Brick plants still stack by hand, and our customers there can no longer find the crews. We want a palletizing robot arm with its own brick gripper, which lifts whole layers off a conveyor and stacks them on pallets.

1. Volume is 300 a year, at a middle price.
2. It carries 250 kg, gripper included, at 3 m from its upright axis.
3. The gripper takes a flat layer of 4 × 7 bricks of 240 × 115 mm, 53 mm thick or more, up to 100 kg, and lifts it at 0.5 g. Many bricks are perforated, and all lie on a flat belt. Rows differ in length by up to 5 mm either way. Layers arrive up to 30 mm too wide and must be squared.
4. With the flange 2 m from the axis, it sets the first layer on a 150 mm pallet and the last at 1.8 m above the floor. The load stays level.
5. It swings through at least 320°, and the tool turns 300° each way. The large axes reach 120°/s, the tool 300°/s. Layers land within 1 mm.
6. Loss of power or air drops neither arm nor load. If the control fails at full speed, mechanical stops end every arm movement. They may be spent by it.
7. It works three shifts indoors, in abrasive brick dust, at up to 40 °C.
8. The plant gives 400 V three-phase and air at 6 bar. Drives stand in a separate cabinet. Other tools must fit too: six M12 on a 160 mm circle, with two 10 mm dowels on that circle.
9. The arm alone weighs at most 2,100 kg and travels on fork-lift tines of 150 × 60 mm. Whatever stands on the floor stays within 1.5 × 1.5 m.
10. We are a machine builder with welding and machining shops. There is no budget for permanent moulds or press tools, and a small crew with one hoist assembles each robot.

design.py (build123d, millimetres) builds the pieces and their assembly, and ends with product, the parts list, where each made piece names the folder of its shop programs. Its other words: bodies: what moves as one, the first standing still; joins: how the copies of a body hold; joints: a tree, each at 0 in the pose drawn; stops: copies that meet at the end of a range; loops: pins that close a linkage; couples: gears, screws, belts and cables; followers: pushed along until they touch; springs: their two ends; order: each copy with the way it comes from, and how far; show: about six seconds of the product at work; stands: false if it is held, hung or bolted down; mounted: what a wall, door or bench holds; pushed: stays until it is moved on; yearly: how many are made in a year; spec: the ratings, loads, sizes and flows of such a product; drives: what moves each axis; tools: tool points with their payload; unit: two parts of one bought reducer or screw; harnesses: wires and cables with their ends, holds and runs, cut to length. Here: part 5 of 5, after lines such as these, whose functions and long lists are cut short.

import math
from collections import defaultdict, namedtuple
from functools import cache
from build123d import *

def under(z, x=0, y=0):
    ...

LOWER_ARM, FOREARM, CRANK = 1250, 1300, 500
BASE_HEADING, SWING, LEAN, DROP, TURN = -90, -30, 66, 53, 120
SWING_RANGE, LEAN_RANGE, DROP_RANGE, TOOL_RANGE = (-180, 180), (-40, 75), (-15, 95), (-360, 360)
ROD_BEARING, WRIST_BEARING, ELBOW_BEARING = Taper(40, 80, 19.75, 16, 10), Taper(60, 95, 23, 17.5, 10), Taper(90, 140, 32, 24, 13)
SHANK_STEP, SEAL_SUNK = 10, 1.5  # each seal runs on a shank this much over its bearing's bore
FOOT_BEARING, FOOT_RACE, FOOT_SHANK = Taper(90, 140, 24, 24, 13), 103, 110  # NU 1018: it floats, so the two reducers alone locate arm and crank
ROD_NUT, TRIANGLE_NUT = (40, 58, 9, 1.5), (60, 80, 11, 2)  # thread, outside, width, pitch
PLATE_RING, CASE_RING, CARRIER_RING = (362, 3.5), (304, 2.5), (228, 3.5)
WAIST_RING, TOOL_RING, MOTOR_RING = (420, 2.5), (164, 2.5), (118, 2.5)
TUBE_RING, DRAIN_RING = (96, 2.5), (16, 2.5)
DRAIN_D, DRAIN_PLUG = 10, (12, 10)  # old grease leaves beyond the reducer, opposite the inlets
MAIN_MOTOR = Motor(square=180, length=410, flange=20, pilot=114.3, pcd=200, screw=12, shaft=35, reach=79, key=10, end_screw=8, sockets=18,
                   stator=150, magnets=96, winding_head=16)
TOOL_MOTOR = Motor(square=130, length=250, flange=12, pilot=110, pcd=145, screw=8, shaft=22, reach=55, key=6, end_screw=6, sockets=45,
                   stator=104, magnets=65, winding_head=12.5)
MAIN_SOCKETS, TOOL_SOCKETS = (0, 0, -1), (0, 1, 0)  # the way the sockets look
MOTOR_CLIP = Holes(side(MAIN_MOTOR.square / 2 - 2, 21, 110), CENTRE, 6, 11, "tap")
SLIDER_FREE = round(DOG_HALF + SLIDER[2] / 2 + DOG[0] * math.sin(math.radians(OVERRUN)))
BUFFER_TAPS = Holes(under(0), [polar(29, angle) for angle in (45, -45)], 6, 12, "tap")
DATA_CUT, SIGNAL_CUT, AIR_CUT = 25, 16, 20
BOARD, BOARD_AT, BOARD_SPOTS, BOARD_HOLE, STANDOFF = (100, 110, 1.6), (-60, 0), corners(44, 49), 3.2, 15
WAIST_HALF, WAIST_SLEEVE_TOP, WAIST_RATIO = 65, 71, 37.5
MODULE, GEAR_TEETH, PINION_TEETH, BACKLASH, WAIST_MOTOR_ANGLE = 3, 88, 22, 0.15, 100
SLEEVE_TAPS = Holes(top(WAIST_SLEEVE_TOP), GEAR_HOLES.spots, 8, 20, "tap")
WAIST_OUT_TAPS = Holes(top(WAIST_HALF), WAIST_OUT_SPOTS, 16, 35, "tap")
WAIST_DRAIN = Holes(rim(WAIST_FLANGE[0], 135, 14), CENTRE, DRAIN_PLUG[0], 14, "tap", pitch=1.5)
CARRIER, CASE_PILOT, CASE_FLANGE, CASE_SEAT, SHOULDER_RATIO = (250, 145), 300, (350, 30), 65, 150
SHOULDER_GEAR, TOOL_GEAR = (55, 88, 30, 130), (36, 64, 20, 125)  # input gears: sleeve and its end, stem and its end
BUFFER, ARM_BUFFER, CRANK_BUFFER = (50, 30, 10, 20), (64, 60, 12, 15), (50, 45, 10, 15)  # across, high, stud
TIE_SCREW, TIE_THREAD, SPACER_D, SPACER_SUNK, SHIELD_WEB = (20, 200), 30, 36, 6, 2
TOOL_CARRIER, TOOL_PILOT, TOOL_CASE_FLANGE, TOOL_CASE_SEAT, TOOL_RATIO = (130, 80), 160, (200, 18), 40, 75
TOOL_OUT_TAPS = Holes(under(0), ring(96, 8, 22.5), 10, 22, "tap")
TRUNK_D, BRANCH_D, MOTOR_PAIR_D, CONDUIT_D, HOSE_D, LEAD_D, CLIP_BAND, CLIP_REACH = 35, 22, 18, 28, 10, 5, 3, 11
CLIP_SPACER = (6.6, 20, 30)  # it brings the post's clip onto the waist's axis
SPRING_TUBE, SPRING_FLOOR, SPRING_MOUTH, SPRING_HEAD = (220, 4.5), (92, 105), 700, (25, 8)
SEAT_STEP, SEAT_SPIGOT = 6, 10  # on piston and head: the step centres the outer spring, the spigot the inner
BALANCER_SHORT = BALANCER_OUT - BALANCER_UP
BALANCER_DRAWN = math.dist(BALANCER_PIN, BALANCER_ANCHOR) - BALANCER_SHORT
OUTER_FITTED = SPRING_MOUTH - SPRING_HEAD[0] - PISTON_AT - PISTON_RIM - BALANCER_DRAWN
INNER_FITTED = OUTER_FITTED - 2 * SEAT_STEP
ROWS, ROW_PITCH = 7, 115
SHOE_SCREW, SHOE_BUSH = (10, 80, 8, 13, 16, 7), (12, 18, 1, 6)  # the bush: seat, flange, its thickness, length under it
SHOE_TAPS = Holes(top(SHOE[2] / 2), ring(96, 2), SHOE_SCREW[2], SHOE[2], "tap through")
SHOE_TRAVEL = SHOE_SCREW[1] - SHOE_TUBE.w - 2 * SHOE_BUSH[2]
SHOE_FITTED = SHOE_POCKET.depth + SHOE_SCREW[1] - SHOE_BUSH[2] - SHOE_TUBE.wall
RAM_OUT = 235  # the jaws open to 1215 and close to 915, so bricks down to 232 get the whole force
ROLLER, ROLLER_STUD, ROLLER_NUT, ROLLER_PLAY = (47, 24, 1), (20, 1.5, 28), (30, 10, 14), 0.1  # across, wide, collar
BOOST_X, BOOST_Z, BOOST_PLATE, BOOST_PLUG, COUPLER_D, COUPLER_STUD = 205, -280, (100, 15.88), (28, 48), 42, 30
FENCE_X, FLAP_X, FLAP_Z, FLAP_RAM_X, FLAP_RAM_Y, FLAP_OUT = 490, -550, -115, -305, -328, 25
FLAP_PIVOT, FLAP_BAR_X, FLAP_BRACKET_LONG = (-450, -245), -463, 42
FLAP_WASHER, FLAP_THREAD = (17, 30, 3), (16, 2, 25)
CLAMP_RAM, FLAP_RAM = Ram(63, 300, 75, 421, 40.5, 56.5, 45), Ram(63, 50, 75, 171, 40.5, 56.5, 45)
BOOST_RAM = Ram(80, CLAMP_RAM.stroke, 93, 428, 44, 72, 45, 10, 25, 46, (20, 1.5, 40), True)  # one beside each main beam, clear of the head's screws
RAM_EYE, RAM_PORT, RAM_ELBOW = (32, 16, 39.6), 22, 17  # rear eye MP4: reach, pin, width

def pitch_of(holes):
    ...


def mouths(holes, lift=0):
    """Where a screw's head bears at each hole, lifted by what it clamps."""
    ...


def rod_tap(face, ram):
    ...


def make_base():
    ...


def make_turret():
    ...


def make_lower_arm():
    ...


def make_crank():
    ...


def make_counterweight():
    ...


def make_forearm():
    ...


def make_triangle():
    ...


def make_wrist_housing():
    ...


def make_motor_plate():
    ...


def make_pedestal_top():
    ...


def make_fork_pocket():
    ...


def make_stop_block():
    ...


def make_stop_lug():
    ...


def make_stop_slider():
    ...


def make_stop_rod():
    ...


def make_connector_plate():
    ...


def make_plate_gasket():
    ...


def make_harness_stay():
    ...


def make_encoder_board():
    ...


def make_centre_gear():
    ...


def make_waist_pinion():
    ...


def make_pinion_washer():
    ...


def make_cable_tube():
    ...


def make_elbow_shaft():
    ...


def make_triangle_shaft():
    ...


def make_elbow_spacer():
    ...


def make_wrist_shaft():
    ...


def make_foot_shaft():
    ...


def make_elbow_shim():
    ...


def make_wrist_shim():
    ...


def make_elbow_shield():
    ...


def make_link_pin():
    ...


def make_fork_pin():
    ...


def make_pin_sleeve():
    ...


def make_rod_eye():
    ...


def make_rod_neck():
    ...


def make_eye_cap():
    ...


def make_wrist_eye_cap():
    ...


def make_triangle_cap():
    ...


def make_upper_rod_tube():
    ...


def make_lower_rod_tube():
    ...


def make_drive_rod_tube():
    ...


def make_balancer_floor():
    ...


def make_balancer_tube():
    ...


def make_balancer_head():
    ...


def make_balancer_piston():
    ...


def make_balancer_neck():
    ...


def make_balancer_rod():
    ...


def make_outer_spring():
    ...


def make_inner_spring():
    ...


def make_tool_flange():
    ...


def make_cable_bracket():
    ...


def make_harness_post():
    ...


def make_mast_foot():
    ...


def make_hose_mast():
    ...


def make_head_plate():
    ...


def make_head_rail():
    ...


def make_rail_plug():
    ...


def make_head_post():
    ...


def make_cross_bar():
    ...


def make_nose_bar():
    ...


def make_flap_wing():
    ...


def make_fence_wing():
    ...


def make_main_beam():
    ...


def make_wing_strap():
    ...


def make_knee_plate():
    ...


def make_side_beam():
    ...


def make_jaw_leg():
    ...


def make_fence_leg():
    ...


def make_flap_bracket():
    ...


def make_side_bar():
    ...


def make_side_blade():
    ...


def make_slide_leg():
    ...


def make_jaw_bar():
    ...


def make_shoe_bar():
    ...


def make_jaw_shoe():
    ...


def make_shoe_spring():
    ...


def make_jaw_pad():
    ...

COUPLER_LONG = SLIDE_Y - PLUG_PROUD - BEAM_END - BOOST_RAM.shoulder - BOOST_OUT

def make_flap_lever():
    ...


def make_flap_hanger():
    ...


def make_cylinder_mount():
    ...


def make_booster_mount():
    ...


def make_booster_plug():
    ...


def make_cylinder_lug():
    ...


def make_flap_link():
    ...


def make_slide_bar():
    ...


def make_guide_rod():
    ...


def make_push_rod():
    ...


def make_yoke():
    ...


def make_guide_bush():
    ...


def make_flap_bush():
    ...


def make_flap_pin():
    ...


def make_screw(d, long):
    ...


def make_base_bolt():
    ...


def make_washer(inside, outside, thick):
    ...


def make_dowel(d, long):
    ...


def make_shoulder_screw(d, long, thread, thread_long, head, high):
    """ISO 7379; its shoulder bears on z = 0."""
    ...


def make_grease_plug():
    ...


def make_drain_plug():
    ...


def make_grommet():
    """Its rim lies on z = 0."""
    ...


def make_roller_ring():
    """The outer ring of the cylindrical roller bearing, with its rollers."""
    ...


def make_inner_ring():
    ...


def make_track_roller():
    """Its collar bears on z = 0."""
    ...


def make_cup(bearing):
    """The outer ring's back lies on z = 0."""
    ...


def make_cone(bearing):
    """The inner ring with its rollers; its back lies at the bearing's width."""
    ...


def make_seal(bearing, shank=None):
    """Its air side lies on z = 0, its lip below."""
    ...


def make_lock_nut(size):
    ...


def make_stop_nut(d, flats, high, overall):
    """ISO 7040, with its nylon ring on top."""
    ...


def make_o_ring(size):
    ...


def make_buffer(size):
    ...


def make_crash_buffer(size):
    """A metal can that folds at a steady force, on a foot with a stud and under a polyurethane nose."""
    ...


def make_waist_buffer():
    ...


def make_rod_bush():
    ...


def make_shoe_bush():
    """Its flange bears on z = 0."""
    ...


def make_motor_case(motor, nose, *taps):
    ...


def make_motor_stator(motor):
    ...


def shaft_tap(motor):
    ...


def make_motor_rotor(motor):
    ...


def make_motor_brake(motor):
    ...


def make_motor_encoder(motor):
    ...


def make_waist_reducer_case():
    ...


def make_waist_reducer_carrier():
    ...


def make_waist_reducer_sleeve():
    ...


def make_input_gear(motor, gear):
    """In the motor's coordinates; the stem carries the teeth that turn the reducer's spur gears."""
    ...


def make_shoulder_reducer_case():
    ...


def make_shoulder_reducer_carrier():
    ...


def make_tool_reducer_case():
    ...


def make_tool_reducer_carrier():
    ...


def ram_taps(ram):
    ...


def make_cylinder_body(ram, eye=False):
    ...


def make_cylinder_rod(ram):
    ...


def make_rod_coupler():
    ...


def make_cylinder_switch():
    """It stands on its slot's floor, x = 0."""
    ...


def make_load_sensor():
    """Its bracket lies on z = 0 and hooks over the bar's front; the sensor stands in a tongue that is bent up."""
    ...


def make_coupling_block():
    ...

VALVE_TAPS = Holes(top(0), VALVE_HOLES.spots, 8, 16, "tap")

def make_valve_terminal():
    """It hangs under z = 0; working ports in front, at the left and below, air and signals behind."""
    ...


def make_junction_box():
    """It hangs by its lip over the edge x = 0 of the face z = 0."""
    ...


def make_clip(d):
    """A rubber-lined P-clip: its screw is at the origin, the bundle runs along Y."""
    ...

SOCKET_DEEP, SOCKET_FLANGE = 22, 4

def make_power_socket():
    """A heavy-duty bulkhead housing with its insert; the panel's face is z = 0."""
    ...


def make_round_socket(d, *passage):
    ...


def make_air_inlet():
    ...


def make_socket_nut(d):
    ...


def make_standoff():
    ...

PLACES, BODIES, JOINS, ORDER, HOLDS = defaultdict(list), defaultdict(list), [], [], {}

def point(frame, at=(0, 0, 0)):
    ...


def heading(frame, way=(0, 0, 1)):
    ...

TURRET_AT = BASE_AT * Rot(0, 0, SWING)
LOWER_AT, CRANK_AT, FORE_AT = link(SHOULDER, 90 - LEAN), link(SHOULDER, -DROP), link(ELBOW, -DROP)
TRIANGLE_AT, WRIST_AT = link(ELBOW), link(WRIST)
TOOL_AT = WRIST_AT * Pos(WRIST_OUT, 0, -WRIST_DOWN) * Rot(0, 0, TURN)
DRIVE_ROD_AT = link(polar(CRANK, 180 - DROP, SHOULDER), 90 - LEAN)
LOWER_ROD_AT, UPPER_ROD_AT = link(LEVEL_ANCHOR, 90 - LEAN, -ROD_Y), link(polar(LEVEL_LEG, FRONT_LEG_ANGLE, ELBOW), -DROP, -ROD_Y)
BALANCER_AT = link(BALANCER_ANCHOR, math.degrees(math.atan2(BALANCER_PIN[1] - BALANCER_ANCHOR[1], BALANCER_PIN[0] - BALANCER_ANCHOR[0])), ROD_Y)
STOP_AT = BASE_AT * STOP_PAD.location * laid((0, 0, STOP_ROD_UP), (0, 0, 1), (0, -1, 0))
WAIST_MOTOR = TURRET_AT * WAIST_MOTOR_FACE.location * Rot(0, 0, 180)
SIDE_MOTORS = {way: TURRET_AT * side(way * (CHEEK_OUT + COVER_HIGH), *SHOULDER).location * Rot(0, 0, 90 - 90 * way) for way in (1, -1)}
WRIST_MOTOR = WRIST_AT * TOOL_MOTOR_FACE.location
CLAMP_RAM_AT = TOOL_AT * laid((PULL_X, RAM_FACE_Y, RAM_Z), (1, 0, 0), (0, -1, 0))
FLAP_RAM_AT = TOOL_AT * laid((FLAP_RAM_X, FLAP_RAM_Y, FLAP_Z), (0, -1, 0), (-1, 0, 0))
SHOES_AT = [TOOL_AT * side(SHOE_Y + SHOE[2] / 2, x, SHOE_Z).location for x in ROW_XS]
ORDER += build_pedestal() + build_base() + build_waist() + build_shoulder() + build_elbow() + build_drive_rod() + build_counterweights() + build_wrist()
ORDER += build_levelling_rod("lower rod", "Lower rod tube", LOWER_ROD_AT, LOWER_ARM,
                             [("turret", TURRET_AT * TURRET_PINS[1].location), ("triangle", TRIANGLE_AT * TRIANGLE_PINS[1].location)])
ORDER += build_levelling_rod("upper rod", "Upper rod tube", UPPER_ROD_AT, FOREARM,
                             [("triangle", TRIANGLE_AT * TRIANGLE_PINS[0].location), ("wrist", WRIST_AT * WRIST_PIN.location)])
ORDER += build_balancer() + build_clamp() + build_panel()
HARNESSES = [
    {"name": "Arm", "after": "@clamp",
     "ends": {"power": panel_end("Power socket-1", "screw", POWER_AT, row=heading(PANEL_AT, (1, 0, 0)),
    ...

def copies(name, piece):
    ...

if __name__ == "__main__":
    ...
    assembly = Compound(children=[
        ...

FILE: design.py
        *copies("Pedestal top", make_pedestal_top()),  # Pedestal top
        *copies("Dowel 16x40", make_dowel(16, 40)),  # Dowel 16x40
        *copies("Base", make_base()),  # Base
        *copies("Washer M24", make_washer(25, 44, 4)),  # Washer M24
        *copies("Base bolt", make_base_bolt()),  # Base bolt
        *copies("Fork pocket", make_fork_pocket()),  # Fork pocket
        *copies("Stop block", make_stop_block()),  # Stop block
        *copies("Stop lug", make_stop_lug()),  # Stop lug
        *copies("Stop slider", make_stop_slider()),  # Stop slider
        *copies("Stop rod", make_stop_rod()),  # Stop rod
        *copies("Waist buffer", make_waist_buffer()),  # Waist buffer
        *copies("Trunk clip", make_clip(TRUNK_D)),  # Trunk clip
        *copies("Conduit clip", make_clip(CONDUIT_D)),  # Conduit clip
        *copies("Waist reducer case", make_waist_reducer_case()),  # Waist reducer case
        *copies("Waist reducer carrier", make_waist_reducer_carrier()),  # Waist reducer carrier
        *copies("Waist reducer sleeve", make_waist_reducer_sleeve()),  # Waist reducer sleeve
        *copies("O-ring 420", make_o_ring(WAIST_RING)),  # O-ring 420
        *copies("Centre gear", make_centre_gear()),  # Centre gear
        *copies("Turret", make_turret()),  # Turret
        *copies("Grease plug", make_grease_plug()),  # Grease plug
        *copies("Cable tube", make_cable_tube()),  # Cable tube
        *copies("O-ring 96", make_o_ring(TUBE_RING)),  # O-ring 96
        *copies("Tube grommet", make_grommet()),  # Tube grommet
        *copies("Drain plug", make_drain_plug()),  # Drain plug
        *copies("Clip spacer", make_washer(*CLIP_SPACER)),  # Clip spacer
        *copies("Harness post", make_harness_post()),  # Harness post
        *copies("Buffer", make_buffer(BUFFER)),  # Buffer
        *copies("Arm buffer", make_crash_buffer(ARM_BUFFER)),  # Arm buffer
        *copies("Crank buffer", make_crash_buffer(CRANK_BUFFER)),  # Crank buffer
        *copies("Main motor case", make_motor_case(MAIN_MOTOR, MAIN_SOCKETS, MOTOR_CLIP)),  # Main motor case
        *copies("Main motor stator", make_motor_stator(MAIN_MOTOR)),  # Main motor stator
        *copies("Main motor brake", make_motor_brake(MAIN_MOTOR)),  # Main motor brake
        *copies("Main motor encoder", make_motor_encoder(MAIN_MOTOR)),  # Main motor encoder
        *copies("Main motor rotor", make_motor_rotor(MAIN_MOTOR)),  # Main motor rotor
        *copies("O-ring 118", make_o_ring(MOTOR_RING)),  # O-ring 118
        *copies("Waist pinion", make_waist_pinion()),  # Waist pinion
        *copies("Pinion washer", make_pinion_washer()),  # Pinion washer
        *copies("Lower arm", make_lower_arm()),  # Lower arm
        *copies("Foot shaft", make_foot_shaft()),  # Foot shaft
        *copies("Branch clip", make_clip(BRANCH_D)),  # Branch clip
        *copies("Crank", make_crank()),  # Crank
        *copies("Inner ring NU1018", make_inner_ring()),  # Inner ring NU1018
        *copies("Roller ring NU1018", make_roller_ring()),  # Roller ring NU1018
        *copies("Seal NU1018", make_seal(FOOT_BEARING, FOOT_SHANK)),  # Seal NU1018
        *copies("Cup 32018", make_cup(ELBOW_BEARING)),  # Cup 32018
        *copies("Cone 32018", make_cone(ELBOW_BEARING)),  # Cone 32018
        *copies("Seal 32018", make_seal(ELBOW_BEARING)),  # Seal 32018
        *copies("Shoulder reducer case", make_shoulder_reducer_case()),  # Shoulder reducer case
        *copies("Shoulder reducer carrier", make_shoulder_reducer_carrier()),  # Shoulder reducer carrier
        *copies("O-ring 304", make_o_ring(CASE_RING)),  # O-ring 304
        *copies("O-ring 228", make_o_ring(CARRIER_RING)),  # O-ring 228
        *copies("Motor plate", make_motor_plate()),  # Motor plate
        *copies("O-ring 362", make_o_ring(PLATE_RING)),  # O-ring 362
        *copies("Shoulder reducer input gear", make_input_gear(MAIN_MOTOR, SHOULDER_GEAR)),  # Shoulder reducer input gear
        *copies("Motor clip", make_clip(MOTOR_PAIR_D)),  # Motor clip
        *copies("Hose clip", make_clip(HOSE_D)),  # Hose clip
        *copies("Lead clip", make_clip(LEAD_D)),  # Lead clip
        *copies("Forearm", make_forearm()),  # Forearm
        *copies("Elbow shield", make_elbow_shield()),  # Elbow shield
        *copies("Cup 32012", make_cup(WRIST_BEARING)),  # Cup 32012
        *copies("Cone 32012", make_cone(WRIST_BEARING)),  # Cone 32012
        *copies("Seal 32012", make_seal(WRIST_BEARING)),  # Seal 32012
        *copies("Elbow shim", make_elbow_shim()),  # Elbow shim
        *copies("Elbow spacer", make_elbow_spacer()),  # Elbow spacer
        *copies("Elbow shaft", make_elbow_shaft()),  # Elbow shaft
        *copies("Triangle shaft", make_triangle_shaft()),  # Triangle shaft
        *copies("Cable bracket", make_cable_bracket()),  # Cable bracket
        *copies("Triangle", make_triangle()),  # Triangle
        *copies("Lock nut KM12", make_lock_nut(TRIANGLE_NUT)),  # Lock nut KM12
        *copies("Triangle cap", make_triangle_cap()),  # Triangle cap
        *copies("Rod eye", make_rod_eye()),  # Rod eye
        *copies("Drive rod tube", make_drive_rod_tube()),  # Drive rod tube
        *copies("Cup 30208", make_cup(ROD_BEARING)),  # Cup 30208
        *copies("Cone 30208", make_cone(ROD_BEARING)),  # Cone 30208
        *copies("Seal 30208", make_seal(ROD_BEARING)),  # Seal 30208
        *copies("Fork pin", make_fork_pin()),  # Fork pin
        *copies("Pin sleeve", make_pin_sleeve()),  # Pin sleeve
        *copies("Lock nut KM8", make_lock_nut(ROD_NUT)),  # Lock nut KM8
        *copies("Counterweight", make_counterweight()),  # Counterweight
        *copies("Wrist housing", make_wrist_housing()),  # Wrist housing
        *copies("Tool reducer case", make_tool_reducer_case()),  # Tool reducer case
        *copies("Tool reducer carrier", make_tool_reducer_carrier()),  # Tool reducer carrier
        *copies("O-ring 164", make_o_ring(TOOL_RING)),  # O-ring 164
        *copies("O-ring 16", make_o_ring(DRAIN_RING)),  # O-ring 16
        *copies("Tool flange", make_tool_flange()),  # Tool flange
        *copies("Dowel 10x24", make_dowel(10, 24)),  # Dowel 10x24
        *copies("Wrist motor case", make_motor_case(TOOL_MOTOR, TOOL_SOCKETS)),  # Wrist motor case
        *copies("Wrist motor stator", make_motor_stator(TOOL_MOTOR)),  # Wrist motor stator
        *copies("Wrist motor brake", make_motor_brake(TOOL_MOTOR)),  # Wrist motor brake
        *copies("Wrist motor encoder", make_motor_encoder(TOOL_MOTOR)),  # Wrist motor encoder
        *copies("Wrist motor rotor", make_motor_rotor(TOOL_MOTOR)),  # Wrist motor rotor
        *copies("Tool reducer input gear", make_input_gear(TOOL_MOTOR, TOOL_GEAR)),  # Tool reducer input gear
        *copies("Wrist shim", make_wrist_shim()),  # Wrist shim
        *copies("Wrist shaft", make_wrist_shaft()),  # Wrist shaft
        *copies("Mast foot", make_mast_foot()),  # Mast foot
        *copies("Hose mast", make_hose_mast()),  # Hose mast
        *copies("Coupling block", make_coupling_block()),  # Coupling block
        *copies("Rod neck", make_rod_neck()),  # Rod neck
        *copies("Lower rod tube", make_lower_rod_tube()),  # Lower rod tube
        *copies("Link pin", make_link_pin()),  # Link pin
        *copies("Eye cap", make_eye_cap()),  # Eye cap
        *copies("Upper rod tube", make_upper_rod_tube()),  # Upper rod tube
        *copies("Wrist eye cap", make_wrist_eye_cap()),  # Wrist eye cap
        *copies("Balancer floor", make_balancer_floor()),  # Balancer floor
        *copies("Balancer tube", make_balancer_tube()),  # Balancer tube
        *copies("Balancer neck", make_balancer_neck()),  # Balancer neck
        *copies("Balancer rod", make_balancer_rod()),  # Balancer rod
        *copies("Balancer head", make_balancer_head()),  # Balancer head
        *copies("Rod bush", make_rod_bush()),  # Rod bush
        *copies("Inner spring", make_inner_spring()),  # Inner spring
        *copies("Outer spring", make_outer_spring()),  # Outer spring
        *copies("Balancer piston", make_balancer_piston()),  # Balancer piston
        *copies("Cross bar", make_cross_bar()),  # Cross bar
        *copies("Main beam", make_main_beam()),  # Main beam
        *copies("Knee plate", make_knee_plate()),  # Knee plate
        *copies("Wing strap", make_wing_strap()),  # Wing strap
        *copies("Flap wing", make_flap_wing()),  # Flap wing
        *copies("Fence wing", make_fence_wing()),  # Fence wing
        *copies("Side beam", make_side_beam()),  # Side beam
        *copies("Fence leg", make_fence_leg()),  # Fence leg
        *copies("Flap bracket", make_flap_bracket()),  # Flap bracket
        *copies("Side bar", make_side_bar()),  # Side bar
        *copies("Side blade", make_side_blade()),  # Side blade
        *copies("Nose bar", make_nose_bar()),  # Nose bar
        *copies("Jaw leg", make_jaw_leg()),  # Jaw leg
        *copies("Jaw bar", make_jaw_bar()),  # Jaw bar
        *copies("Cylinder mount", make_cylinder_mount()),  # Cylinder mount
        *copies("Cylinder lug", make_cylinder_lug()),  # Cylinder lug
        *copies("Head post", make_head_post()),  # Head post
        *copies("Head rail", make_head_rail()),  # Head rail
        *copies("Rail plug", make_rail_plug()),  # Rail plug
        *copies("Guide bush", make_guide_bush()),  # Guide bush
        *copies("Jaw pad", make_jaw_pad()),  # Jaw pad
        *copies("Flap cylinder", make_cylinder_body(FLAP_RAM, eye=True)),  # Flap cylinder
        *copies("Flap cylinder rod", make_cylinder_rod(FLAP_RAM)),  # Flap cylinder rod
        *copies("Flap link", make_flap_link()),  # Flap link
        *copies("Shoulder screw 16x40", make_shoulder_screw(16, 40, 12, 18, 24, 11)),  # Shoulder screw 16x40
        *copies("Flap lever", make_flap_lever()),  # Flap lever
        *copies("Flap hanger", make_flap_hanger()),  # Flap hanger
        *copies("Flap bush", make_flap_bush()),  # Flap bush
        *copies("Flap pin", make_flap_pin()),  # Flap pin
        *copies("Washer M16", make_washer(*FLAP_WASHER)),  # Washer M16
        *copies("Flap nut", make_stop_nut(16, 24, 14.8, 19.6)),  # Flap nut
        *copies("Shoulder screw 12x25", make_shoulder_screw(12, 25, 10, 16, 18, 9)),  # Shoulder screw 12x25
        *copies("Clamp cylinder", make_cylinder_body(CLAMP_RAM)),  # Clamp cylinder
        *copies("Clamp cylinder rod", make_cylinder_rod(CLAMP_RAM)),  # Clamp cylinder rod
        *copies("Push rod", make_push_rod()),  # Push rod
        *copies("Guide rod", make_guide_rod()),  # Guide rod
        *copies("Yoke", make_yoke()),  # Yoke
        *copies("Slide bar", make_slide_bar()),  # Slide bar
        *copies("Slide leg", make_slide_leg()),  # Slide leg
        *copies("Shoe bar", make_shoe_bar()),  # Shoe bar
        *copies("Shoe bush", make_shoe_bush()),  # Shoe bush
        *copies("Shoe spring", make_shoe_spring()),  # Shoe spring
        *copies("Jaw shoe", make_jaw_shoe()),  # Jaw shoe
        *copies("Shoulder screw 10x80", make_shoulder_screw(*SHOE_SCREW)),  # Shoulder screw 10x80
        *copies("Track roller", make_track_roller()),  # Track roller
        *copies("Roller nut", make_stop_nut(ROLLER_STUD[0], *ROLLER_NUT)),  # Roller nut
        *copies("Booster mount", make_booster_mount()),  # Booster mount
        *copies("Booster plug", make_booster_plug()),  # Booster plug
        *copies("Cylinder switch", make_cylinder_switch()),  # Cylinder switch
        *copies("Booster cylinder", make_cylinder_body(BOOST_RAM)),  # Booster cylinder
        *copies("Booster cylinder rod", make_cylinder_rod(BOOST_RAM)),  # Booster cylinder rod
        *copies("Rod coupler", make_rod_coupler()),  # Rod coupler
        *copies("Load sensor", make_load_sensor()),  # Load sensor
        *copies("Head plate", make_head_plate()),  # Head plate
        *copies("Valve terminal", make_valve_terminal()),  # Valve terminal
        *copies("Junction box", make_junction_box()),  # Junction box
        *copies("Connector plate", make_connector_plate()),  # Connector plate
        *copies("Plate gasket", make_plate_gasket()),  # Plate gasket
        *copies("Harness stay", make_harness_stay()),  # Harness stay
        *copies("Power socket", make_power_socket()),  # Power socket
        *copies("Data socket", make_round_socket(DATA_CUT)),  # Data socket
        *copies("Data socket nut", make_socket_nut(DATA_CUT)),  # Data socket nut
        *copies("Signal socket", make_round_socket(SIGNAL_CUT)),  # Signal socket
        *copies("Signal socket nut", make_socket_nut(SIGNAL_CUT)),  # Signal socket nut
        *copies("Air inlet", make_air_inlet()),  # Air inlet
        *copies("Air inlet nut", make_socket_nut(AIR_CUT)),  # Air inlet nut
        *copies("Earth nut", make_stop_nut(6, 10, 5.2, 7)),  # Earth nut
        *copies("Standoff", make_standoff()),  # Standoff
        *copies("Encoder board", make_encoder_board()),  # Encoder board
        *copies("Screw M3x8", make_screw(3, 8)),  # Screw M3x8
        *copies("Screw M3x10", make_screw(3, 10)),  # Screw M3x10
        *copies("Screw M4x8", make_screw(4, 8)),  # Screw M4x8
        *copies("Screw M6x10", make_screw(6, 10)),  # Screw M6x10
        *copies("Screw M6x12", make_screw(6, 12)),  # Screw M6x12
        *copies("Screw M6x16", make_screw(6, 16)),  # Screw M6x16
        *copies("Screw M6x20", make_screw(6, 20)),  # Screw M6x20
        *copies("Screw M6x40", make_screw(6, 40)),  # Screw M6x40
        *copies("Screw M6x45", make_screw(6, 45)),  # Screw M6x45
        *copies("Screw M6x80", make_screw(6, 80)),  # Screw M6x80
        *copies("Screw M8x20", make_screw(8, 20)),  # Screw M8x20
        *copies("Screw M8x25", make_screw(8, 25)),  # Screw M8x25
        *copies("Screw M8x30", make_screw(8, 30)),  # Screw M8x30
        *copies("Screw M8x35", make_screw(8, 35)),  # Screw M8x35
        *copies("Screw M8x60", make_screw(8, 60)),  # Screw M8x60
        *copies("Screw M8x70", make_screw(8, 70)),  # Screw M8x70
        *copies("Screw M10x20", make_screw(10, 20)),  # Screw M10x20
        *copies("Screw M10x30", make_screw(10, 30)),  # Screw M10x30
        *copies("Screw M10x35", make_screw(10, 35)),  # Screw M10x35
        *copies("Screw M12x35", make_screw(12, 35)),  # Screw M12x35
        *copies("Screw M12x40", make_screw(12, 40)),  # Screw M12x40
        *copies("Screw M12x50", make_screw(12, 50)),  # Screw M12x50
        *copies("Screw M16x25", make_screw(16, 25)),  # Screw M16x25
        *copies("Screw M16x35", make_screw(16, 35)),  # Screw M16x35
        *copies("Screw M16x40", make_screw(16, 40)),  # Screw M16x40
        *copies("Screw M16x45", make_screw(16, 45)),  # Screw M16x45
        *copies("Screw M16x60", make_screw(16, 60)),  # Screw M16x60
        *copies("Screw M16x110", make_screw(16, 110)),  # Screw M16x110
        *copies("Screw M16x150", make_screw(16, 150)),  # Screw M16x150
        *copies("Screw M20x130", make_screw(20, 130)),  # Screw M20x130
        *copies("Screw M20x200", make_screw(*TIE_SCREW)),  # Screw M20x200
    ])

RED, TEAL, PALE, BLACK = "#d8301f paint", "#1d5664 paint", "#dcdedc paint", "black paint"
IRON, S235, S355, C45, CRMO = "ductile iron", "mild steel S235", "structural steel S355", "steel C45", "alloy steel 42CrMo4"
MAIN_SERVO = "AC servo motor 400 V 18 A 7.5 kW, 42 N m to 1700 rpm, 119 at peak, 3000 rpm at most, flange 180, with 24 V brake 60 N m and absolute encoder"
WRIST_SERVO = "AC servo motor 400 V 2.5 kW, 8 N m, 4000 rpm at most, flange 130, with 24 V brake 12 N m and absolute encoder"
WAIST_UNIT = "hollow cycloidal reducer 4900 N m, 9800 at peak, 37.5:1, with drain port and seal for a 100 mm centre tube"
SHOULDER_UNIT = "cycloidal reducer 5900 N m, 14700 at peak, 150:1, with input gear"
TOOL_UNIT = "cycloidal reducer 600 N m, 1200 at peak, 75:1, with input gear"
CLAMP_UNIT = "air cylinder ISO 15552 63 x 300 with pilot check valves, 1870 N at 6 bar"
BOOST_UNIT = "air cylinder ISO 15552 80 x 300 with magnetic piston and pilot check valves, pulls 2720 N at 6 bar"
FOOT_UNIT = "cylindrical roller bearing NU 1018, 90 x 140 x 24, greased"
FLAP_UNIT = "air cylinder ISO 15552 63 x 50 with rear eye MP4 and flow controls, 1870 N at 6 bar"


def made(material, finish, *names):
    return {name: {"folder": name.lower().replace(" ", "_"), "material": material, "finish": finish} for name in names}


def unit(name, material, finish, grams, threads=()):
    return {"bought": name, "material": material, "finish": finish, "grams": grams, **({"threads": list(threads)} if threads else {})}


def thread(male, d, pitch, z0, z1):
    return [{"male": male, "d": d, "pitch": pitch, "from": [0, 0, z0], "to": [0, 0, z1]}]


def tapped(holes):
    return [{"male": False, "d": holes.d, "pitch": pitch_of(holes), "from": point(mouth), "to": point(mouth, (0, 0, -holes.depth))} for mouth in mouths(holes)]


def servo_parts(kind, name, motor, grams, case_taps=()):
    looks = {"case": ("aluminium", RED), "stator": ("copper", "copper"), "rotor": ("steel", "ground steel"), "brake": ("steel", "blackened steel"),
             "encoder": ("aluminium", "black plastic")}
    return {f"{kind} motor {part}": unit(name, *look, mass, {"rotor": tapped(shaft_tap(motor)), "case": case_taps}.get(part, ()))
            for (part, look), mass in zip(looks.items(), grams)}


def bearing_parts(size, bearing, cup, cone, seal):
    name = f"tapered roller bearing ISO 355 {size}, {bearing.bore} x {bearing.od} x {bearing.width}, greased"
    return {f"Cup {size}": unit(name, "bearing steel 100Cr6", "ground steel", cup), f"Cone {size}": unit(name, "bearing steel 100Cr6", "ground steel", cone),
            f"Seal {size}": unit(f"rotary shaft seal {bearing.bore + SHANK_STEP} x {bearing.od} x {bearing.seal}, NBR", "rubber NBR", "black rubber", seal)}


def socket_parts(piece, name, d, grams):
    return {piece: unit(name, "brass", "nickel", grams, thread(True, d, 1.5, 0, -SOCKET_DEEP)),
            piece + " nut": unit(f"panel nut M{d}x1.5", "brass", "nickel", 8, thread(False, d, 1.5, 0, SOCKET_FLANGE))}


def hinge(name, on, moves, frame, at=(0, 0, 0), axis=(0, 1, 0), **more):
    return {"name": name, "type": "hinge", "on": on, "moves": moves, "at": point(frame, at), "axis": heading(frame, axis), **more}


def slide(name, on, moves, frame, axis, travel):
    return {"name": name, "type": "slide", "on": on, "moves": moves, "at": point(frame), "axis": heading(frame, axis), "range": travel}


def loop(first, second, frame, at):
    return {"between": [first, second], "at": point(frame, at), "axis": heading(frame, (0, 1, 0))}


def from_pose(limits, pose):
    return [limit - pose for limit in limits]


def rod_thread(ram):
    d, pitch, long = ram.thread
    return thread(True, d, pitch, ram.shoulder, ram.shoulder + long)


SPRING_SEAT = SPRING_MOUTH - SPRING_HEAD[0]

product = {
    "name": "Four-axis palletizing robot with brick clamp",
    "yearly": 300,
    "pieces": {
        **made(S235, TEAL, "Pedestal top", "Pedestal foot", "Pedestal leg", "Pedestal beam", "Pedestal tie", "Pedestal brace", "Head rail", "Cross bar",
               "Nose bar", "Side beam", "Flap wing", "Fence wing", "Wing strap", "Fence leg", "Flap bracket", "Side bar", "Side blade", "Flap lever",
               "Flap hanger", "Cylinder lug", "Rail plug", "Booster mount", "Booster plug"),
        **made(S355, TEAL, "Main beam", "Jaw leg", "Knee plate", "Jaw bar", "Slide leg", "Slide bar", "Shoe bar"),
        **made("aluminium 6061-T6", TEAL, "Yoke"),
        **made(S235, PALE, "Head post", "Cylinder mount"),
        **made("stainless steel 430", "stainless steel", "Elbow shim", "Wrist shim"),
        **made("aluminium 6061-T6", "aluminium", "Elbow shield"),
        **made(IRON, RED, "Base", "Turret", "Lower arm", "Crank", "Triangle", "Motor plate"),
        **made(S235, RED, "Counterweight"),
        **made("aluminium A356", RED, "Forearm", "Wrist housing"),
        **made(S355, RED, "Rod eye", "Rod neck", "Upper rod tube", "Lower rod tube", "Drive rod tube", "Balancer floor", "Balancer tube", "Balancer head",
               "Balancer neck", "Fork pocket", "Stop block", "Stop lug", "Stop slider"),
        **made(S355, "chrome", "Balancer rod"),
        **made(CRMO, RED, "Elbow shaft", "Triangle shaft", "Wrist shaft", "Link pin", "Fork pin"),
        **made(CRMO, "blackened steel", "Foot shaft", "Pin sleeve", "Elbow spacer", "Stop rod"),
        **made(CRMO, "ground steel", "Centre gear", "Waist pinion"),
        **made(C45, "blackened steel", "Tool flange", "Pinion washer", "Cable tube"),
        **made(C45, "chrome", "Guide rod", "Push rod"),
        **made(C45, "zinc steel", "Flap pin", "Flap link"),
        **made("cast iron", "cast iron", "Balancer piston"),
        **made("aluminium 6061-T6", RED, "Eye cap", "Wrist eye cap", "Triangle cap"),
        **made("aluminium 6061-T6", "anodised aluminium", "Head plate", "Jaw shoe"),
        **made("phosphor bronze", "bronze", "Guide bush", "Flap bush"),
        **made(S235, BLACK, "Cable bracket", "Harness post"),
        **made(S235, "zinc steel", "Connector plate", "Harness stay"),
        **made(S355, BLACK, "Hose mast", "Mast foot"),
        **made("spring steel", "blackened steel", "Outer spring", "Inner spring", "Shoe spring"),
        **made("rubber NR", "black rubber", "Jaw pad"),
        **made("rubber NBR", "black rubber", "Plate gasket"),
        **made("FR4", "green plastic", "Encoder board"),
        **servo_parts("Main", MAIN_SERVO, MAIN_MOTOR, (9400, 14400, 12600, 4900, 300), tapped(MOTOR_CLIP)),
        **servo_parts("Wrist", WRIST_SERVO, TOOL_MOTOR, (3300, 4200, 3400, 1400, 200)),
        "Waist reducer case": unit(WAIST_UNIT, "steel", RED, 38000, tapped(WAIST_DRAIN)),
        "Waist reducer carrier": unit(WAIST_UNIT, "steel", "blackened steel", 112000, tapped(WAIST_OUT_TAPS)),
        "Waist reducer sleeve": unit(WAIST_UNIT, "steel", "ground steel", 4400, tapped(SLEEVE_TAPS)),
        "Shoulder reducer case": unit(SHOULDER_UNIT, "steel", "blackened steel", 24500),
        "Shoulder reducer carrier": unit(SHOULDER_UNIT, "steel", "ground steel", 40500),
        "Shoulder reducer input gear": unit(SHOULDER_UNIT, "steel", "ground steel", 1100),
        "Tool reducer case": unit(TOOL_UNIT, "steel", "blackened steel", 4200),
        "Tool reducer carrier": unit(TOOL_UNIT, "steel", "ground steel", 6800, tapped(TOOL_OUT_TAPS)),
        "Tool reducer input gear": unit(TOOL_UNIT, "steel", "ground steel", 420),
        **bearing_parts(30208, ROD_BEARING, 139, 281, 40),
        **bearing_parts(32012, WRIST_BEARING, 200, 390, 45),
        **bearing_parts(32018, ELBOW_BEARING, 570, 1150, 105),
        "Roller ring NU1018": unit(FOOT_UNIT, "bearing steel 100Cr6", "ground steel", 980),
        "Inner ring NU1018": unit(FOOT_UNIT, "bearing steel 100Cr6", "ground steel", 370),
        "Seal NU1018": unit("rotary shaft seal 110 x 140 x 13, NBR", "rubber NBR", "black rubber", 90),
        "Lock nut KM8": unit("slotted lock nut KM8 M40x1.5, self-locking", "steel", "blackened steel", 85, thread(False, ROD_NUT[0], ROD_NUT[3], 0, ROD_NUT[2])),
        "Lock nut KM12": unit("slotted lock nut KM12 M60x2, self-locking", "steel", "blackened steel", 170,
                              thread(False, TRIANGLE_NUT[0], TRIANGLE_NUT[3], 0, TRIANGLE_NUT[2])),
        **{f"O-ring {d}": unit(f"O-ring {d} x {cord} NBR", "rubber NBR", "black rubber", round(0.003 * d * cord ** 2, 1))
           for d, cord in (PLATE_RING, CASE_RING, CARRIER_RING, WAIST_RING, TOOL_RING, MOTOR_RING, TUBE_RING, DRAIN_RING)},
        "Grease plug": unit("screw plug DIN908 M12x1.5, steel, hexagon socket 6, with captive seal", "steel", "zinc steel", 13, thread(True, 12, 1.5, 0, -12)),
        "Buffer": unit("polyurethane stop buffer 50 x 30 with M10 stud", "TPU", "black rubber", 110, thread(True, BUFFER[2], 1.5, 0, -BUFFER[3])),
        "Arm buffer": unit("single-use crash buffer 64 x 60 with M12 stud, 60 kN over 38 mm, 2.3 kJ", "steel", "blackened steel", 340,
                           thread(True, ARM_BUFFER[2], 1.75, 0, -ARM_BUFFER[3])),
        "Crank buffer": unit("single-use crash buffer 50 x 45 with M10 stud, 40 kN over 28 mm, 1.1 kJ", "steel", "blackened steel", 170,
                             thread(True, CRANK_BUFFER[2], 1.5, 0, -CRANK_BUFFER[3])),
        "Waist buffer": unit("single-use crash buffer 70 x 150 for a 45 mm rod, 80 kN over 100 mm, 8 kJ", "steel", "blackened steel", 750,
                             tapped(BUFFER_TAPS)),
        "Drain plug": unit("taper screw plug DIN906 M12x1.5, steel, hexagon socket 6", "steel", "zinc steel", 7, thread(True, DRAIN_PLUG[0], 1.5, 0, -DRAIN_PLUG[1])),
        "Tube grommet": unit("slit membrane grommet for an 88 mm bore, NBR", "rubber NBR", "black rubber", 50),
        "Clip spacer": unit("spacer sleeve 6.6 x 20 x 30, aluminium", "aluminium", "aluminium", 23),
        "Rod bush": unit("sintered bronze bush 35 x 41 x 25", "sintered bronze", "bronze", 60),
        "Clamp cylinder": unit(CLAMP_UNIT, "aluminium", "anodised aluminium", 2900, tapped(ram_taps(CLAMP_RAM))),
        "Clamp cylinder rod": unit(CLAMP_UNIT, "steel", "chrome", 1300, rod_thread(CLAMP_RAM)),
        "Booster cylinder": unit(BOOST_UNIT, "aluminium", "anodised aluminium", 3500, tapped(ram_taps(BOOST_RAM))),
        "Booster cylinder rod": unit(BOOST_UNIT, "steel", "chrome", 2000, rod_thread(BOOST_RAM)),
        "Rod coupler": unit("self-aligning rod coupler M20x1.5, 2 mm of offset, 10 kN", "steel", "zinc steel", 650,
                            tapped(rod_tap(under(0), BOOST_RAM)) + thread(True, *BOOST_RAM.thread[:2], COUPLER_LONG, COUPLER_LONG + COUPLER_STUD)),
        "Track roller": unit("stud track roller 47 x 24, M20x1.5, crowned and sealed, 20 kN", "steel", "ground steel", 380,
                             thread(True, *ROLLER_STUD[:2], -7, -ROLLER_STUD[2])),
        "Roller nut": unit("low self-locking nut M20x1.5", "steel", "zinc steel", 45, thread(False, *ROLLER_STUD[:2], 0, ROLLER_NUT[2])),
        "Load sensor": unit("diffuse photoelectric sensor M18 on its bracket, 24 V 30 mA, background suppressed beyond 350 mm", "brass", "nickel", 160),
        "Cylinder switch": unit("magnetic cylinder switch with clip for a 5 mm slot, 24 V 10 mA, with lead", "PA6", "black plastic", 3),
        "Shoe bush": unit("flanged dry plain bush 10 x 12 x 7, steel-backed PTFE", "steel", "zinc steel", 3),
        "Shoulder screw 10x80": unit("shoulder screw 10 x 80, M8, ISO 7379, 12.9", "steel", "blackened steel", 63, thread(True, 8, 1.25, 0, -SHOE_SCREW[3])),
        "Coupling block": unit("feed-through block IP67, M12 8 poles and 10 mm push-in, 24 V, 10 bar", "aluminium", "black plastic", 190),
        "Flap cylinder": unit(FLAP_UNIT, "aluminium", "anodised aluminium", 1900),
        "Flap cylinder rod": unit(FLAP_UNIT, "steel", "chrome", 680, rod_thread(FLAP_RAM)),
        "Valve terminal": unit("valve terminal with 5.5 bar regulator, 5/2 valves of two coils and of one, 24 V 2 W, pressure switch and two sensor inputs",
                               "aluminium", "black plastic", 2600, tapped(VALVE_TAPS)),
        "Junction box": unit("junction box IP65 with four M12 sockets, 24 V", "aluminium", "#d9d2c0 paint", 1900),
        **{name: unit(f"P-clip {d} mm, rubber-lined steel, M6", "zinc steel", "zinc steel", max(d - 5, 6))
           for name, d in (("Trunk clip", TRUNK_D), ("Branch clip", BRANCH_D), ("Motor clip", MOTOR_PAIR_D), ("Conduit clip", CONDUIT_D),
                           ("Hose clip", HOSE_D), ("Lead clip", LEAD_D))},
        "Power socket": unit("modular heavy-duty bulkhead socket, size 24 B, 12 poles of 40 A and 12 of 16 A, 500 V", "aluminium", "grey paint", 380),
        **socket_parts("Data socket", "M23 panel socket, 12 poles", DATA_CUT, 70),
        **socket_parts("Signal socket", "M12 panel socket, 8 poles", SIGNAL_CUT, 25),
        **socket_parts("Air inlet", "bulkhead push-in fitting for 10 mm hose, 10 bar", AIR_CUT, 50),
        "Standoff": unit("brass spacer M3 x 15, tapped through", "brass", "brass", 2.6, thread(False, 3, 0.5, 0, STANDOFF)),
        "Shoulder screw 16x40": unit("shoulder screw 16 x 40, M12, ISO 7379, 12.9", "steel", "blackened steel", 115, thread(True, 12, 1.75, 0, -18)),
        "Shoulder screw 12x25": unit("shoulder screw 12 x 25, M10, ISO 7379, 12.9", "steel", "blackened steel", 48, thread(True, 10, 1.5, 0, -16)),
        "Base bolt": {"bought": "ISO4017 M24x70"},
        "Washer M24": {"bought": "ISO7089 M24"},
        "Washer M16": {"bought": "ISO7089 M16"},
        "Flap nut": {"bought": "ISO7040 M16"},
        "Earth nut": {"bought": "ISO7040 M6"},
        "Dowel 16x40": {"bought": "ISO2338 16x40"},
        "Dowel 10x24": {"bought": "ISO2338 10x24"},
        **{name: {"bought": name.replace("Screw", "ISO4762"), "finish": "blackened steel"} for name in PLACES if name.startswith("Screw M")},
    },
    "bodies": dict(BODIES),
    "joins": JOINS,

    "joints": [
        hinge("waist", "base", "turret", TURRET_AT, axis=(0, 0, 1), range=from_pose(SWING_RANGE, SWING)),
        slide("stop slider", "base", "stop slider", STOP_AT, (0, 0, 1), [-SLIDER_FREE, SLIDER_FREE]),
        # The controller keeps the arms 32 to 148 degrees apart: each has its whole range with the other near the middle of its own.
        # It also keeps this long clamp off turret and pedestal, which it would meet with the arm drawn right in.
        hinge("shoulder", "turret", "lower arm", LOWER_AT, range=from_pose(LEAN_RANGE, LEAN), after={"crank": 18 - DROP}),
        hinge("crank", "turret", "crank", CRANK_AT, range=from_pose(DROP_RANGE, DROP), after={"shoulder": 40 - LEAN}),
        hinge("elbow", "lower arm", "forearm", FORE_AT),
        hinge("drive rod pivot", "crank", "drive rod", DRIVE_ROD_AT),
        hinge("triangle pivot", "lower arm", "triangle", TRIANGLE_AT),
        hinge("lower rod pivot", "turret", "lower rod", LOWER_ROD_AT),
        hinge("upper rod pivot", "triangle", "upper rod", UPPER_ROD_AT),
        hinge("wrist pivot", "forearm", "wrist", WRIST_AT),
        hinge("tool", "wrist", "tool", TOOL_AT, axis=(0, 0, 1), range=from_pose(TOOL_RANGE, TURN)),
        hinge("balancer pivot", "turret", "balancer", BALANCER_AT),
        slide("balancer stroke", "balancer", "balancer rod", BALANCER_AT, (1, 0, 0), from_pose((-2, 275), BALANCER_DRAWN)),
        hinge("centre gear", "turret", "centre gear", TURRET_AT, axis=(0, 0, 1)),
        hinge("waist rotor", "turret", "waist rotor", WAIST_MOTOR, axis=(0, 0, 1)),
        hinge("shoulder rotor", "turret", "shoulder rotor", SIDE_MOTORS[1], axis=(0, 0, 1)),
        hinge("crank rotor", "turret", "crank rotor", SIDE_MOTORS[-1], axis=(0, 0, -1)),
        hinge("tool rotor", "wrist", "tool rotor", WRIST_MOTOR, axis=(0, 0, 1)),
        slide("clamp", "tool", "jaw", CLAMP_RAM_AT, (0, 0, 1), from_pose((0, CLAMP_RAM.stroke), RAM_OUT)),
        *[slide(f"shoe {k + 1}", "jaw", f"shoe {k + 1}", shoe * mouths(SHOE_TAPS)[0], (0, 0, 1), [0, SHOE_TRAVEL]) for k, shoe in enumerate(SHOES_AT)],
        hinge("flap pivot", "tool", "flap", TOOL_AT, (FLAP_PIVOT[0], 0, FLAP_PIVOT[1])),
        hinge("flap cylinder pivot", "tool", "flap cylinder", FLAP_RAM_AT, (0, 0, -FLAP_RAM.body - RAM_EYE[0]), (1, 0, 0)),
        slide("flap", "flap cylinder", "flap piston", FLAP_RAM_AT, (0, 0, 1), from_pose((0, FLAP_RAM.stroke), FLAP_OUT)),
    ],
    "loops": [
        loop("drive rod", "forearm", DRIVE_ROD_AT, (LOWER_ARM, 0, 0)),
        loop("lower rod", "triangle", LOWER_ROD_AT, (LOWER_ARM, 0, 0)),
        loop("upper rod", "wrist", UPPER_ROD_AT, (FOREARM, 0, 0)),
        loop("balancer rod", "lower arm", BALANCER_AT, (BALANCER_SHORT + BALANCER_DRAWN, 0, 0)),
        loop("flap piston", "flap", TOOL_AT, (FLAP_X, FLAP_RAM_Y, FLAP_Z)),
    ],
    "stops": [{"joint": joint, "at": at, "between": [f"{name} cylinder rod-1", f"{name} cylinder-1"]}
              for joint, name, ram, out in (("clamp", "Clamp", CLAMP_RAM, RAM_OUT), ("flap", "Flap", FLAP_RAM, FLAP_OUT))
              for at in from_pose((0, ram.stroke), out)]
    + [{"joint": f"shoe {k + 1}", "at": at, "between": [copy, f"Shoe bush-{4 * k + bush}"]}
       for k in range(ROWS) for at, copy, bush in ((0, f"Shoulder screw 10x80-{2 * k + 1}", 2), (SHOE_TRAVEL, f"Jaw shoe-{k + 1}", 1))]
    + [{"joint": "stop slider", "at": at, "between": ["Stop slider-1", f"Waist buffer-{k + 1}"]} for k, at in enumerate((-SLIDER_FREE, SLIDER_FREE))],
    "followers": [{"joint": "stop slider", "between": ["Stop slider-1", "Turret-1"], "pushed": True}],
    "couples": [
        {"follows": "centre gear", "drive": "waist", "ratio": WAIST_RATIO, "between": ["Waist reducer sleeve-1", "Waist reducer carrier-1"], "unit": True},
        {"follows": "waist rotor", "drive": "centre gear", "ratio": -GEAR_TEETH / PINION_TEETH, "between": ["Waist pinion-1", "Centre gear-1"]},
        {"follows": "shoulder rotor", "drive": "shoulder", "ratio": SHOULDER_RATIO, "unit": True,
         "between": ["Shoulder reducer input gear-1", "Shoulder reducer carrier-1"]},
        {"follows": "crank rotor", "drive": "crank", "ratio": SHOULDER_RATIO, "unit": True,
         "between": ["Shoulder reducer input gear-2", "Shoulder reducer carrier-2"]},
        {"follows": "tool rotor", "drive": "tool", "ratio": TOOL_RATIO, "between": ["Tool reducer input gear-1", "Tool reducer carrier-1"], "unit": True},
    ],
    "springs": [{"copy": copy, "from": ["balancer", point(BALANCER_AT, (seat, 0, 0))], "to": ["balancer rod", point(BALANCER_AT, (seat - fitted, 0, 0))]}
                for copy, seat, fitted in (("Outer spring-1", SPRING_SEAT, OUTER_FITTED), ("Inner spring-1", SPRING_SEAT - SEAT_STEP, INNER_FITTED))]
    + [{"copy": f"Shoe spring-{k + 1}", "from": [f"shoe {k + 1}", point(seat)], "to": ["jaw", point(seat, (0, 0, SHOE_FITTED))]}
       for k, seat in enumerate(PLACES["Shoe spring"])],
    "drives": [  # motor torque x ratio x 0.85; the peaks, and both figures of the waist, are held to what the reducers bear
        # At full reach, 250 kg on the flange ask 7600 N m of the shoulder, of which the springs give 3800, and 3350 N m of the crank.
        # The rated torque holds to 68 degrees a second and falls to 3000 N m at the top speed; ramps draw on the peak.
        {"joint": "waist", "by": ["Main motor stator-1", "Main motor rotor-1"], "rated": 4500, "peak": 9800, "speed": 120, "brake": True},
        {"joint": "shoulder", "by": ["Main motor stator-2", "Main motor rotor-2"], "rated": 5350, "peak": 14700, "speed": 120, "brake": True},
        {"joint": "crank", "by": ["Main motor stator-3", "Main motor rotor-3"], "rated": 5350, "peak": 14700, "speed": 120, "brake": True},
        {"joint": "tool", "by": ["Wrist motor stator-1", "Wrist motor rotor-1"], "rated": 480, "peak": 1200, "speed": 300, "brake": True},
        # Cylinders: at the regulator's 5.5 bar. One valve works the clamp's three: 1710 N push and twice 2490 N pull, 6150 N at the jaws after friction.
        # That is 1.8 times what the arches of the thinnest layer need at 0.5 g, and on rubber (0.5) 4.2 times what keeps 100 kg from slipping.
        {"joint": "clamp", "by": ["Clamp cylinder-1", "Clamp cylinder rod-1"], "rated": 1710, "peak": 1710, "speed": 500},
        *[{"joint": "clamp", "by": [f"Booster cylinder-{k}", f"Booster cylinder rod-{k}"], "rated": 2490, "peak": 2490, "speed": 500} for k in (1, 2)],
        {"joint": "flap", "by": ["Flap cylinder-1", "Flap cylinder rod-1"], "rated": 1710, "peak": 1710, "speed": 300},  # 750 N at its blade
    ],
    "tools": [{"on": "Tool flange-1", "at": point(TOOL_AT), "payload_kg": 250}],  # the clamp and its 100 kg layer
    "harnesses": HARNESSES,
    "order": ORDER,
    "show": [
        {"move": {"flap": 13}, "seconds": 0.2},
        {"move": {"clamp": 30}, "seconds": 0.3},
        {"move": {"shoulder": -58, "crank": -38}, "seconds": 1},
        {"move": {"waist": 100, "tool": -10}, "seconds": 1.4},
        {"move": {"shoulder": -18, "crank": -10, "tool": 80}, "seconds": 0.9},
        {"move": {"clamp": -200, "flap": -20}, "seconds": 0.7},
        {"move": {"shoulder": -50, "crank": -35, "waist": 50}, "seconds": 0.8},
        {"move": {"shoulder": 0, "crank": 0, "waist": 0, "tool": 0}, "seconds": 1.1},
        {"move": {"clamp": 0, "flap": 0}, "seconds": 0.7},
    ],
    "spec": {"grams": 1820000 + 400000 + 149600},  # the robot, then pedestal and clamp, both estimated
    "stands": False,
    "mounted": [f"Pedestal foot-{k + 1}" for k in range(4)],
}
